We need a centering ring with its own seal for ISO-K DN63 vacuum flanges, the kind that sits between two flanges on pump inlets, forelines and chamber ports. Our customers run coating plant and open these joints often, so they want to use the ring again and change the seal on site without tools. It should be one thing in the fitter's hand that doesn't fall apart, and it must work either way up. We expect to sell about 2,000 a year, and I'd like it to cost us no more than about €15 to make.

The flanges follow ISO 1609. Each has a flat sealing face, 95 mm across, with a recess 70 mm in diameter and 4.5 mm deep. The pipework is laid out for faces 3.9 mm apart when the joint is closed. Claw clamps grip the flange rims, and fitters tighten them by feel, so the seal can't depend on torque. Nothing may stick out past the 95 mm rims, clamped or not. Keep at least 60 mm of clear bore, and get the two flanges on one axis to within 0.5 mm.

It has to hold vacuum down to 1e-8 mbar and pass a helium leak test at 1e-8 mbar l/s. Systems get vented with nitrogen and sometimes overshoot to 1.3 bar absolute, and that mustn't blow the seal out. Lines are baked at up to 150 °C. The gases are air, nitrogen and argon, all dry, with no plasma and nothing corrosive. What faces the vacuum must be easy to clean and mustn't hold water.

The designer's answer:

**What the joint asks of the ring**

The ring has four jobs: put two flanges on one axis, stop them 3.9 mm apart, seal between them, and keep the seal in place when the pressure inside rises above the air outside.

Vacuum is the easy load. Over a sealing circle of 78.6 mm the atmosphere closes the joint with 4,852 mm² × 0.101 MPa = 490 N, and it pushes the seal inward. Venting to 1.3 bar absolute turns the load round: 0.03 MPa now pushes the seal outward. Clamping by feel means that metal, and not the fitter, has to set the squeeze.

**Rubber, stopped by metal**

A crushed metal seal would take the bake and the vacuum, but it is spent after one closing. Rubber recovers, so the seal is an O-ring. Nitrile would age quickly at 150 °C; FKM stands it.

The 3.9 mm gap picks the cord. Of the standard sections, 3.53 mm would not reach both flanges, and 6.99 mm would be squeezed by 44%. A 5.33 mm cord, thinned to 5.30 mm by its stretch, is squeezed by (5.30 − 3.9) / 5.30 = 26%. It stands 0.7 mm above the metal on each side and touches the flanges first.

I choose ISO 3601 size 336, with a 72.39 mm bore. The next size up is 3.2 mm larger. With the thickest cord in a hot bake, it would push the metal around it out to an estimated 95.8 mm, which is 0.4 mm a side past the flange rims.

**Why there is a ring outside the rubber**

The simplest layout is an inner ring with the O-ring round it and nothing outside. It seals under vacuum, but on venting only friction and its own slight stretch hold the rubber. The flange rims would also overhang the metal stop by more than 10 mm, just where the claws pull. A second ring outside the O-ring, as thick as the stop, backs the rubber and carries the rims.

That outer ring cannot be closed. To stay on the O-ring, which is 83.9 mm across, its lips have to be smaller; I make them 82.9 mm. At that size the space for the rubber is 4.3 × 3.9 mm plus about 2.5 mm² in the hollows of the two rings, or 19.2 mm². The cord's section is 22.1 mm². The ring therefore has to move out by at least (22.1 − 19.2) / 3.9 = 0.7 mm all round. A closed ring with that room built in would have a bore of 84.4 mm and slide off. So the outer ring is split, and it opens as the clamps close.

**Drawing the split ring shut**

A plain split ring could be turned undersize so that it grips by its own bending. It would save a piece, but a ring opened that way goes out of round and presses unevenly. A light tension spring across the split pulls along the rim, so at rest the ring stays round and bears evenly on the rubber. I accept the extra piece.

The spring is 1.6 mm across, of 0.25 mm stainless wire. It lies in a rim groove 1.8 mm wide and 1.7 mm deep, so it stays inside the outline. Its hooks sit in two 1 mm holes, 24° to each side of the split and raked 10° toward it, so that the pull draws them in. I estimate 1.3 N at rest and about 2 N when clamped. Four shallow dents, two on each face, close the groove to 1.1 mm over the spring, which then cannot lift out.

The split is 3 mm wide. With the rim growing from 89.8 to an estimated 91.4 mm, it opens by π × 1.6 = 5 mm. Bending stress opposite the split is then about 2 × 69,000 × 1.8 × 5 / (3π × 43.1²) = 71 MPa. The thickest cord in a hot bake raises it to 71 × 2.8 / 1.6 = 124 MPa, still below the 210 MPa or so at which 6061-T6 yields at 150 °C, so the ring springs back.

**The inner ring: collars, stop and seat**

A collar on each side enters a flange recess. At 69.7 mm in a 70 mm recess it can sit 0.15 mm off centre, so the two flanges can be 0.3 mm apart. The collars stand 2 mm high in a 4.5 mm recess and cannot bottom. Their 0.3 mm chamfers lead them in. A plain 0.2 mm radius between collar and web would be wider than the 0.15 mm gap round the collar and foul a sharp-edged recess. The corner is therefore cut 0.1 mm into both faces with the same 0.2 mm tool nose. The hollow this leaves is shallow and open, so it can be washed and dried.

The bore is 66.8 mm, which leaves a 1.45 mm collar wall. That is enough: under vacuum the atmosphere on the O-ring puts about 0.1 × 3.9 × 37 / 19 = 0.8 MPa of hoop stress in the section. Each MPa of pressure from the squeezed rubber adds 7.6 MPa, against a yield of over 200 MPa.

Between the collars, a web 3.9 mm thick and 74.3 mm across is the metal stop. Its rim is hollowed to a 73.3 mm root, which stretches the O-ring by 1.3% so that it grips. The edges of the hollow stand 0.5 mm above the root and keep the rubber from rolling off. Edges that the rubber passes, on both rings, have a 0.25 mm radius.

**Metal and processes at 2,000 a year**

Stainless steel would suit the vacuum, but it turns more slowly and costs more. With dry, harmless gases, aluminium 6061-T6 does the job, and the €15 aim decides for it. It stays bare, because an anodised skin holds water.

Both rings are turned from tube. Die casting would need tools that 2,000 pieces hardly repay, and cast pores trap gas. The inner ring's bore, seat, web and collars are cut in one chucking, so they share an axis; the parted end is finished in soft jaws. The outer ring is turned and grooved, faced in soft jaws, split on the mill, then drilled. Both are tumbled and cleaned for vacuum. The O-ring and the spring are bought.

**Putting it together**

1. Stretch the O-ring over the web into its seat without twisting it.
2. Hook the spring into the outer ring, dent the lips over it, and wash the two together.
3. Spread the outer ring by at least 3 mm at the split, pass it over the O-ring and let it close.

Changing the rubber reverses steps 3 and 1, by hand.

**Check against the brief**

- Clear bore of 60 mm: met, 66.8 mm.
- Flanges within 0.5 mm: not yet shown. Nominal sizes give 0.3 mm at worst, which leaves 0.2 mm for the tolerances of recess and collar together; these must be settled before release.
- Faces 3.9 mm apart, whatever the torque: met by the metal stop, once the clamps have brought both flanges onto it. The force this takes must still be worked out and compared with claws tightened by feel. I estimate a squeeze of 23 to 29% over the tolerances.
- Inside 95 mm: met, at 89.8 mm as supplied. Clamped cold on a nominal cord I estimate 91.4 mm. The thickest cord adds about 0.6 mm and a hot bake as much again. Even with both, and the collar's play all to one side, the ring stays inside: 91.4 + 2 × 0.6 + 2 × 0.15 = 92.9 mm.
- Either way up: met, both faces are alike.
- One unit in the hand: to be tested. The lips overlap the rubber by (83.9 − 82.9) / 2 = 0.5 mm a side.
- Seal changed without tools: to be tried with bare fingers. If they can't open the split, the rim needs a grip.
- Easy to clean, holds no water: met with the O-ring off. The inner ring is bare and has no holes, and its deepest hollow is the open 0.5 mm seat.
- 1e-8 mbar and the helium leak test: to be tested.
- 1.3 bar absolute: to be tested. The pressure puts 0.03 × 42.1 × 3.9 = 5 N of tension in the outer ring, more than the spring's 2 N. The ring's stiffness and its pinch between the flanges must hold the rest, and 8 to 10 mm of rubber is unbacked at the open split with its rounded corners.
- Bake at 150 °C: to be tested. The rubber nearly fills its space when cold, so as it expands it has to push the pinched outer ring outward.
- €15: not costed. Aluminium, turning from tube, a standard O-ring and a simple spring serve it.

One more point needs watching. The dents pinch the coils slightly, so the spring's pull should be measured after staking.

design.py (build123d, millimetres) builds the pieces and their assembly, and ends with product, the parts list, where each made piece names the folder of its shop programs. Its other words: bodies: what moves as one, the first standing still; joins: how the copies of a body hold; flexible: thin and springy; order: each copy with the way it comes from, and how far; set: formed after fitting; part_of: the larger machine; yearly: how many are made in a year; spec: the ratings, loads, sizes and flows of such a product.

FILE: design.py
"""ISO-K DN63 centering ring: inner ring, O-ring, and a split outer ring that a spring draws shut."""
from build123d import *


# Inner ring; collars and web mate with two ISO 1609 DN63 flanges
BORE_D = 66.8
COLLAR_D = 69.7
COLLAR_H = 2.0  # the same on the underside
WEB_D = 74.3
WEB_T = 3.9  # the metal stop, at which the flanges squeeze the stretched O-ring by 26%
HEIGHT = WEB_T + 2 * COLLAR_H
COLLAR_CHAMFER = 0.3
SHOULDER_R = 0.2  # of the relief between collar and web
RELIEF = 0.1  # its depth in both faces, which clears a sharp-edged flange recess
SEAT_D = 73.3  # root of the seat, which stretches the O-ring by 1.3%
SEAT_R = 2.7
EDGE_R = 0.25  # on the edges of both rings that the O-ring passes

# O-ring, ISO 3601 size 336
O_RING_BORE = 72.39
CORD = 5.33

# Outer ring, as thick as the web
RIM_D = 89.8  # the squeezed O-ring spreads it to 91.4, inside the flange's 95
LIP_D = 82.9
HOLLOW_D = 84.2  # the lips bear on the free cord, and the root leaves it room to bulge
HOLLOW_R = 2.2
RIM_CHAMFER = 0.2
GROOVE_W = 1.8
GROOVE_D = 86.4  # root of the round-bottomed rim groove
SPLIT_W = 3.0
SPLIT_ANGLE = 206
END_R = 1.0  # inner corners of the two ends, which slide along the O-ring
END_X = LIP_D / 2 - 0.1  # their radii run out just inside the bore

# Two holes in the groove's root take the spring's hooks and set its length
HOLE_D = 1.0
HOLE_ANGLE = 24  # to each side of the split
HOLE_RAKE = 10  # toward the split, so that the pull draws the hooks in

# Stakes that shut the hooked spring in its groove
STAKE_ANGLE = 17  # to each side of the split
STAKE_R = 10.0  # a broad punch nose, which strains the lip by about 6%
STAKE_DEPTH = 0.35  # at the rim, where the groove closes to 1.1
STAKE_SLOPE = 12

# Close-wound extension spring, stretched across the split to pull 1.3 N, and 2.1 N between clamped flanges
SPRING_D = 1.6
SPRING_WIRE = 0.25
SPRING_FREE = 30  # inside the hooks; 35.7 as fitted
SPRING_ARC = 42  # of the coils
HOOK_DEPTH = 0.9  # into the hole; the tip stays 0.25 short of the hollow
HOOK_R = 0.4

ALLOY = "aluminium 6061-T6"


def make_inner_ring():
    with BuildPart() as ring:
        with BuildSketch(Plane.XZ) as section:
            with Locations((BORE_D / 2, 0)):
                Rectangle((COLLAR_D - BORE_D) / 2, HEIGHT, align=(Align.MIN, Align.CENTER))
                chamfer(section.vertices(), COLLAR_CHAMFER)
                Rectangle((WEB_D - BORE_D) / 2, WEB_T, align=(Align.MIN, Align.CENTER))
            x, y = [face + SHOULDER_R - RELIEF for face in (COLLAR_D / 2, WEB_T / 2)]
            with Locations((x, y), (x, -y)):
                Circle(SHOULDER_R, mode=Mode.SUBTRACT)
            with Locations((SEAT_D / 2 + SEAT_R, 0)):
                Circle(SEAT_R, mode=Mode.SUBTRACT)
            fillet(section.vertices().group_by(Axis.X)[-1], EDGE_R)
        revolve(axis=Axis.Z)
    return ring.part


def hook_hole(side):
    """The mouth of the hole on side 1 or -1 of the split; x points out of the hole."""
    return Rot(0, 0, side * HOLE_ANGLE) * Pos(GROOVE_D / 2, 0) * Rot(0, 0, side * HOLE_RAKE)


def stake_punches(width):
    """Four round punch noses, sunk into the two sides of a band of this width at the rim."""
    nose = Pos(0, 0, width / 2 - STAKE_DEPTH) * Rot(0, 90 + STAKE_SLOPE, 0)
    with BuildPart(mode=Mode.PRIVATE) as punches:
        with PolarLocations(RIM_D / 2, 2, -STAKE_ANGLE, 2 * STAKE_ANGLE, endpoint=True), Locations(nose):
            Cylinder(STAKE_R, RIM_D - GROOVE_D, align=(Align.MAX, Align.CENTER, Align.CENTER))
        mirror(about=Plane.XY)
    return punches.part


def make_outer_ring(staked=True):
    """The split lies on +x. Each stake dents a face and bulges into the groove."""
    with BuildPart() as groove:
        with BuildSketch(Plane.XZ), Locations((GROOVE_D / 2, 0)):
            SlotOverall(RIM_D - GROOVE_D, GROOVE_W, align=(Align.MIN, Align.CENTER))
        revolve(axis=Axis.Z)
        if staked:
            add(stake_punches(GROOVE_W), mode=Mode.SUBTRACT)
    with BuildPart() as ring:
        with BuildSketch(Plane.XZ) as section:
            with Locations((LIP_D / 2, 0)):
                Rectangle((RIM_D - LIP_D) / 2, WEB_T, align=(Align.MIN, Align.CENTER))
            chamfer(section.vertices().group_by(Axis.X)[-1], RIM_CHAMFER)
            with Locations((HOLLOW_D / 2 - HOLLOW_R, 0)):
                Circle(HOLLOW_R, mode=Mode.SUBTRACT)
            fillet(section.vertices().group_by(Axis.X)[0], EDGE_R)
        revolve(axis=Axis.Z)
        add(groove.part, mode=Mode.SUBTRACT)
        with BuildSketch() as split:
            Rectangle(RIM_D, SPLIT_W, align=(Align.MIN, Align.CENTER))
            Rectangle(END_X, SPLIT_W + 2.5 * END_R, align=(Align.MIN, Align.CENTER))
            fillet(split.vertices().group_by(Axis.X)[1].sort_by(Axis.Y)[1:3], END_R)
        extrude(amount=WEB_T, both=True, mode=Mode.SUBTRACT)
        with Locations(hook_hole(1), hook_hole(-1)):
            Cylinder(HOLE_D / 2, GROOVE_D - LIP_D, rotation=(0, 90, 180), mode=Mode.SUBTRACT)
        if staked:
            add(stake_punches(WEB_T), mode=Mode.SUBTRACT)
    return ring.part


def make_o_ring():
    # As it sits, stretched on the seat; the cord, which thins to 5.30, keeps its free size
    with BuildPart() as o_ring:
        Torus((SEAT_D + CORD) / 2, CORD / 2)
    return o_ring.part


def make_closing_spring():
    last_coil = Vector(GROOVE_D / 2 + 0.75 * SPRING_WIRE, -SPRING_WIRE).rotate(Axis.Z, SPRING_ARC / 2)
    corner, tip = [(hook_hole(1) * Pos(x, (SPRING_WIRE - HOLE_D) / 2)).position for x in (HOOK_R, -HOOK_DEPTH)]
    with BuildPart() as spring:
        with BuildSketch(Plane.XZ.rotated((0, 0, -SPRING_ARC / 2))), Locations(((GROOVE_D + SPRING_D) / 2, 0)):
            Circle(SPRING_D / 2)
            Circle(SPRING_D / 2 - SPRING_WIRE, mode=Mode.SUBTRACT)
        revolve(axis=Axis.Z, revolution_arc=SPRING_ARC)
        with BuildLine() as hook:
            FilletPolyline(last_coil, corner, tip, radius=HOOK_R)
        with BuildSketch(Plane(hook.line @ 0, z_dir=hook.line % 0)):
            Circle(SPRING_WIRE / 2)
        wire = sweep(path=hook.line, mode=Mode.PRIVATE)
        add([wire, wire.mirror(Plane.XZ)])
        add(stake_punches(GROOVE_W), mode=Mode.SUBTRACT)
    return spring.part


if __name__ == "__main__":
    middle = (0, 0, HEIGHT / 2)
    assembly = Compound(children=[
        Location(middle) * make_inner_ring(),  # Inner ring-1
        Location(middle) * make_o_ring(),  # O-ring-1
        Location(middle, (0, 0, SPLIT_ANGLE)) * make_outer_ring(),  # Outer ring-1
        Location(middle, (0, 0, SPLIT_ANGLE)) * make_closing_spring(),  # Closing spring-1
    ])

product = {
    "name": "ISO-K DN63 centering ring with O-ring and outer ring",
    "yearly": 2000,
    "part_of": "ISO-K DN63 vacuum flange joint",
    "pieces": {
        "Inner ring": {"folder": "inner_ring", "material": ALLOY, "finish": "aluminium"},
        "Outer ring": {"folder": "outer_ring", "material": ALLOY, "finish": "aluminium", "set": True},
        "O-ring": {"bought": f"ORING {O_RING_BORE}x{CORD}", "material": "rubber FKM", "finish": "black rubber", "grams": 10.1},
        "Closing spring": {"bought": f"close-wound extension spring {SPRING_WIRE} x {SPRING_D:g} x {SPRING_FREE}, side hooks",
                           "material": "stainless steel 304", "finish": "stainless steel", "flexible": True},
    },
    # Between clamped flanges the split opens by 5 against the spring; one rigid body as supplied
    "bodies": {"ring": ["Inner ring-1", "O-ring-1", "Outer ring-1", "Closing spring-1"]},
    # The O-ring holds by its stretch, the outer ring by its lips and the spring; both drawn just touching
    "joins": [["Outer ring-1", "Closing spring-1", "stake"]],
    "order": [
        {"put": ["Inner ring-1"]},
        {"put": ["O-ring-1"], "from": [0, 0, 1], "travel": 2 * HEIGHT},
        {"group": "sprung ring", "steps": [
            {"put": ["Outer ring-1"]},
            # One hook goes into its hole, the other is pulled to its own by the bare shank, then the lips are staked
            {"put": ["Closing spring-1"], "from": list(Vector(1, 0, 0).rotate(Axis.Z, SPLIT_ANGLE)), "travel": 10},
        ]},
        # The staked ring is vacuum cleaned with its spring, then spread to pass over the O-ring; a straight move
        {"put": ["@sprung ring"], "from": [0, 0, 1], "travel": 2 * HEIGHT},
    ],
    "spec": {
        "size": [RIM_D, RIM_D, HEIGHT],
        "grams": 28,
        "mates": [["Inner ring-1", "ISO63 ring"]],
        "vacuum": ["Inner ring-1", "O-ring-1"],
        "mbar": 1e-8,
        "bake_c": 150,
        "range_c": [-20, 150],
    },
}
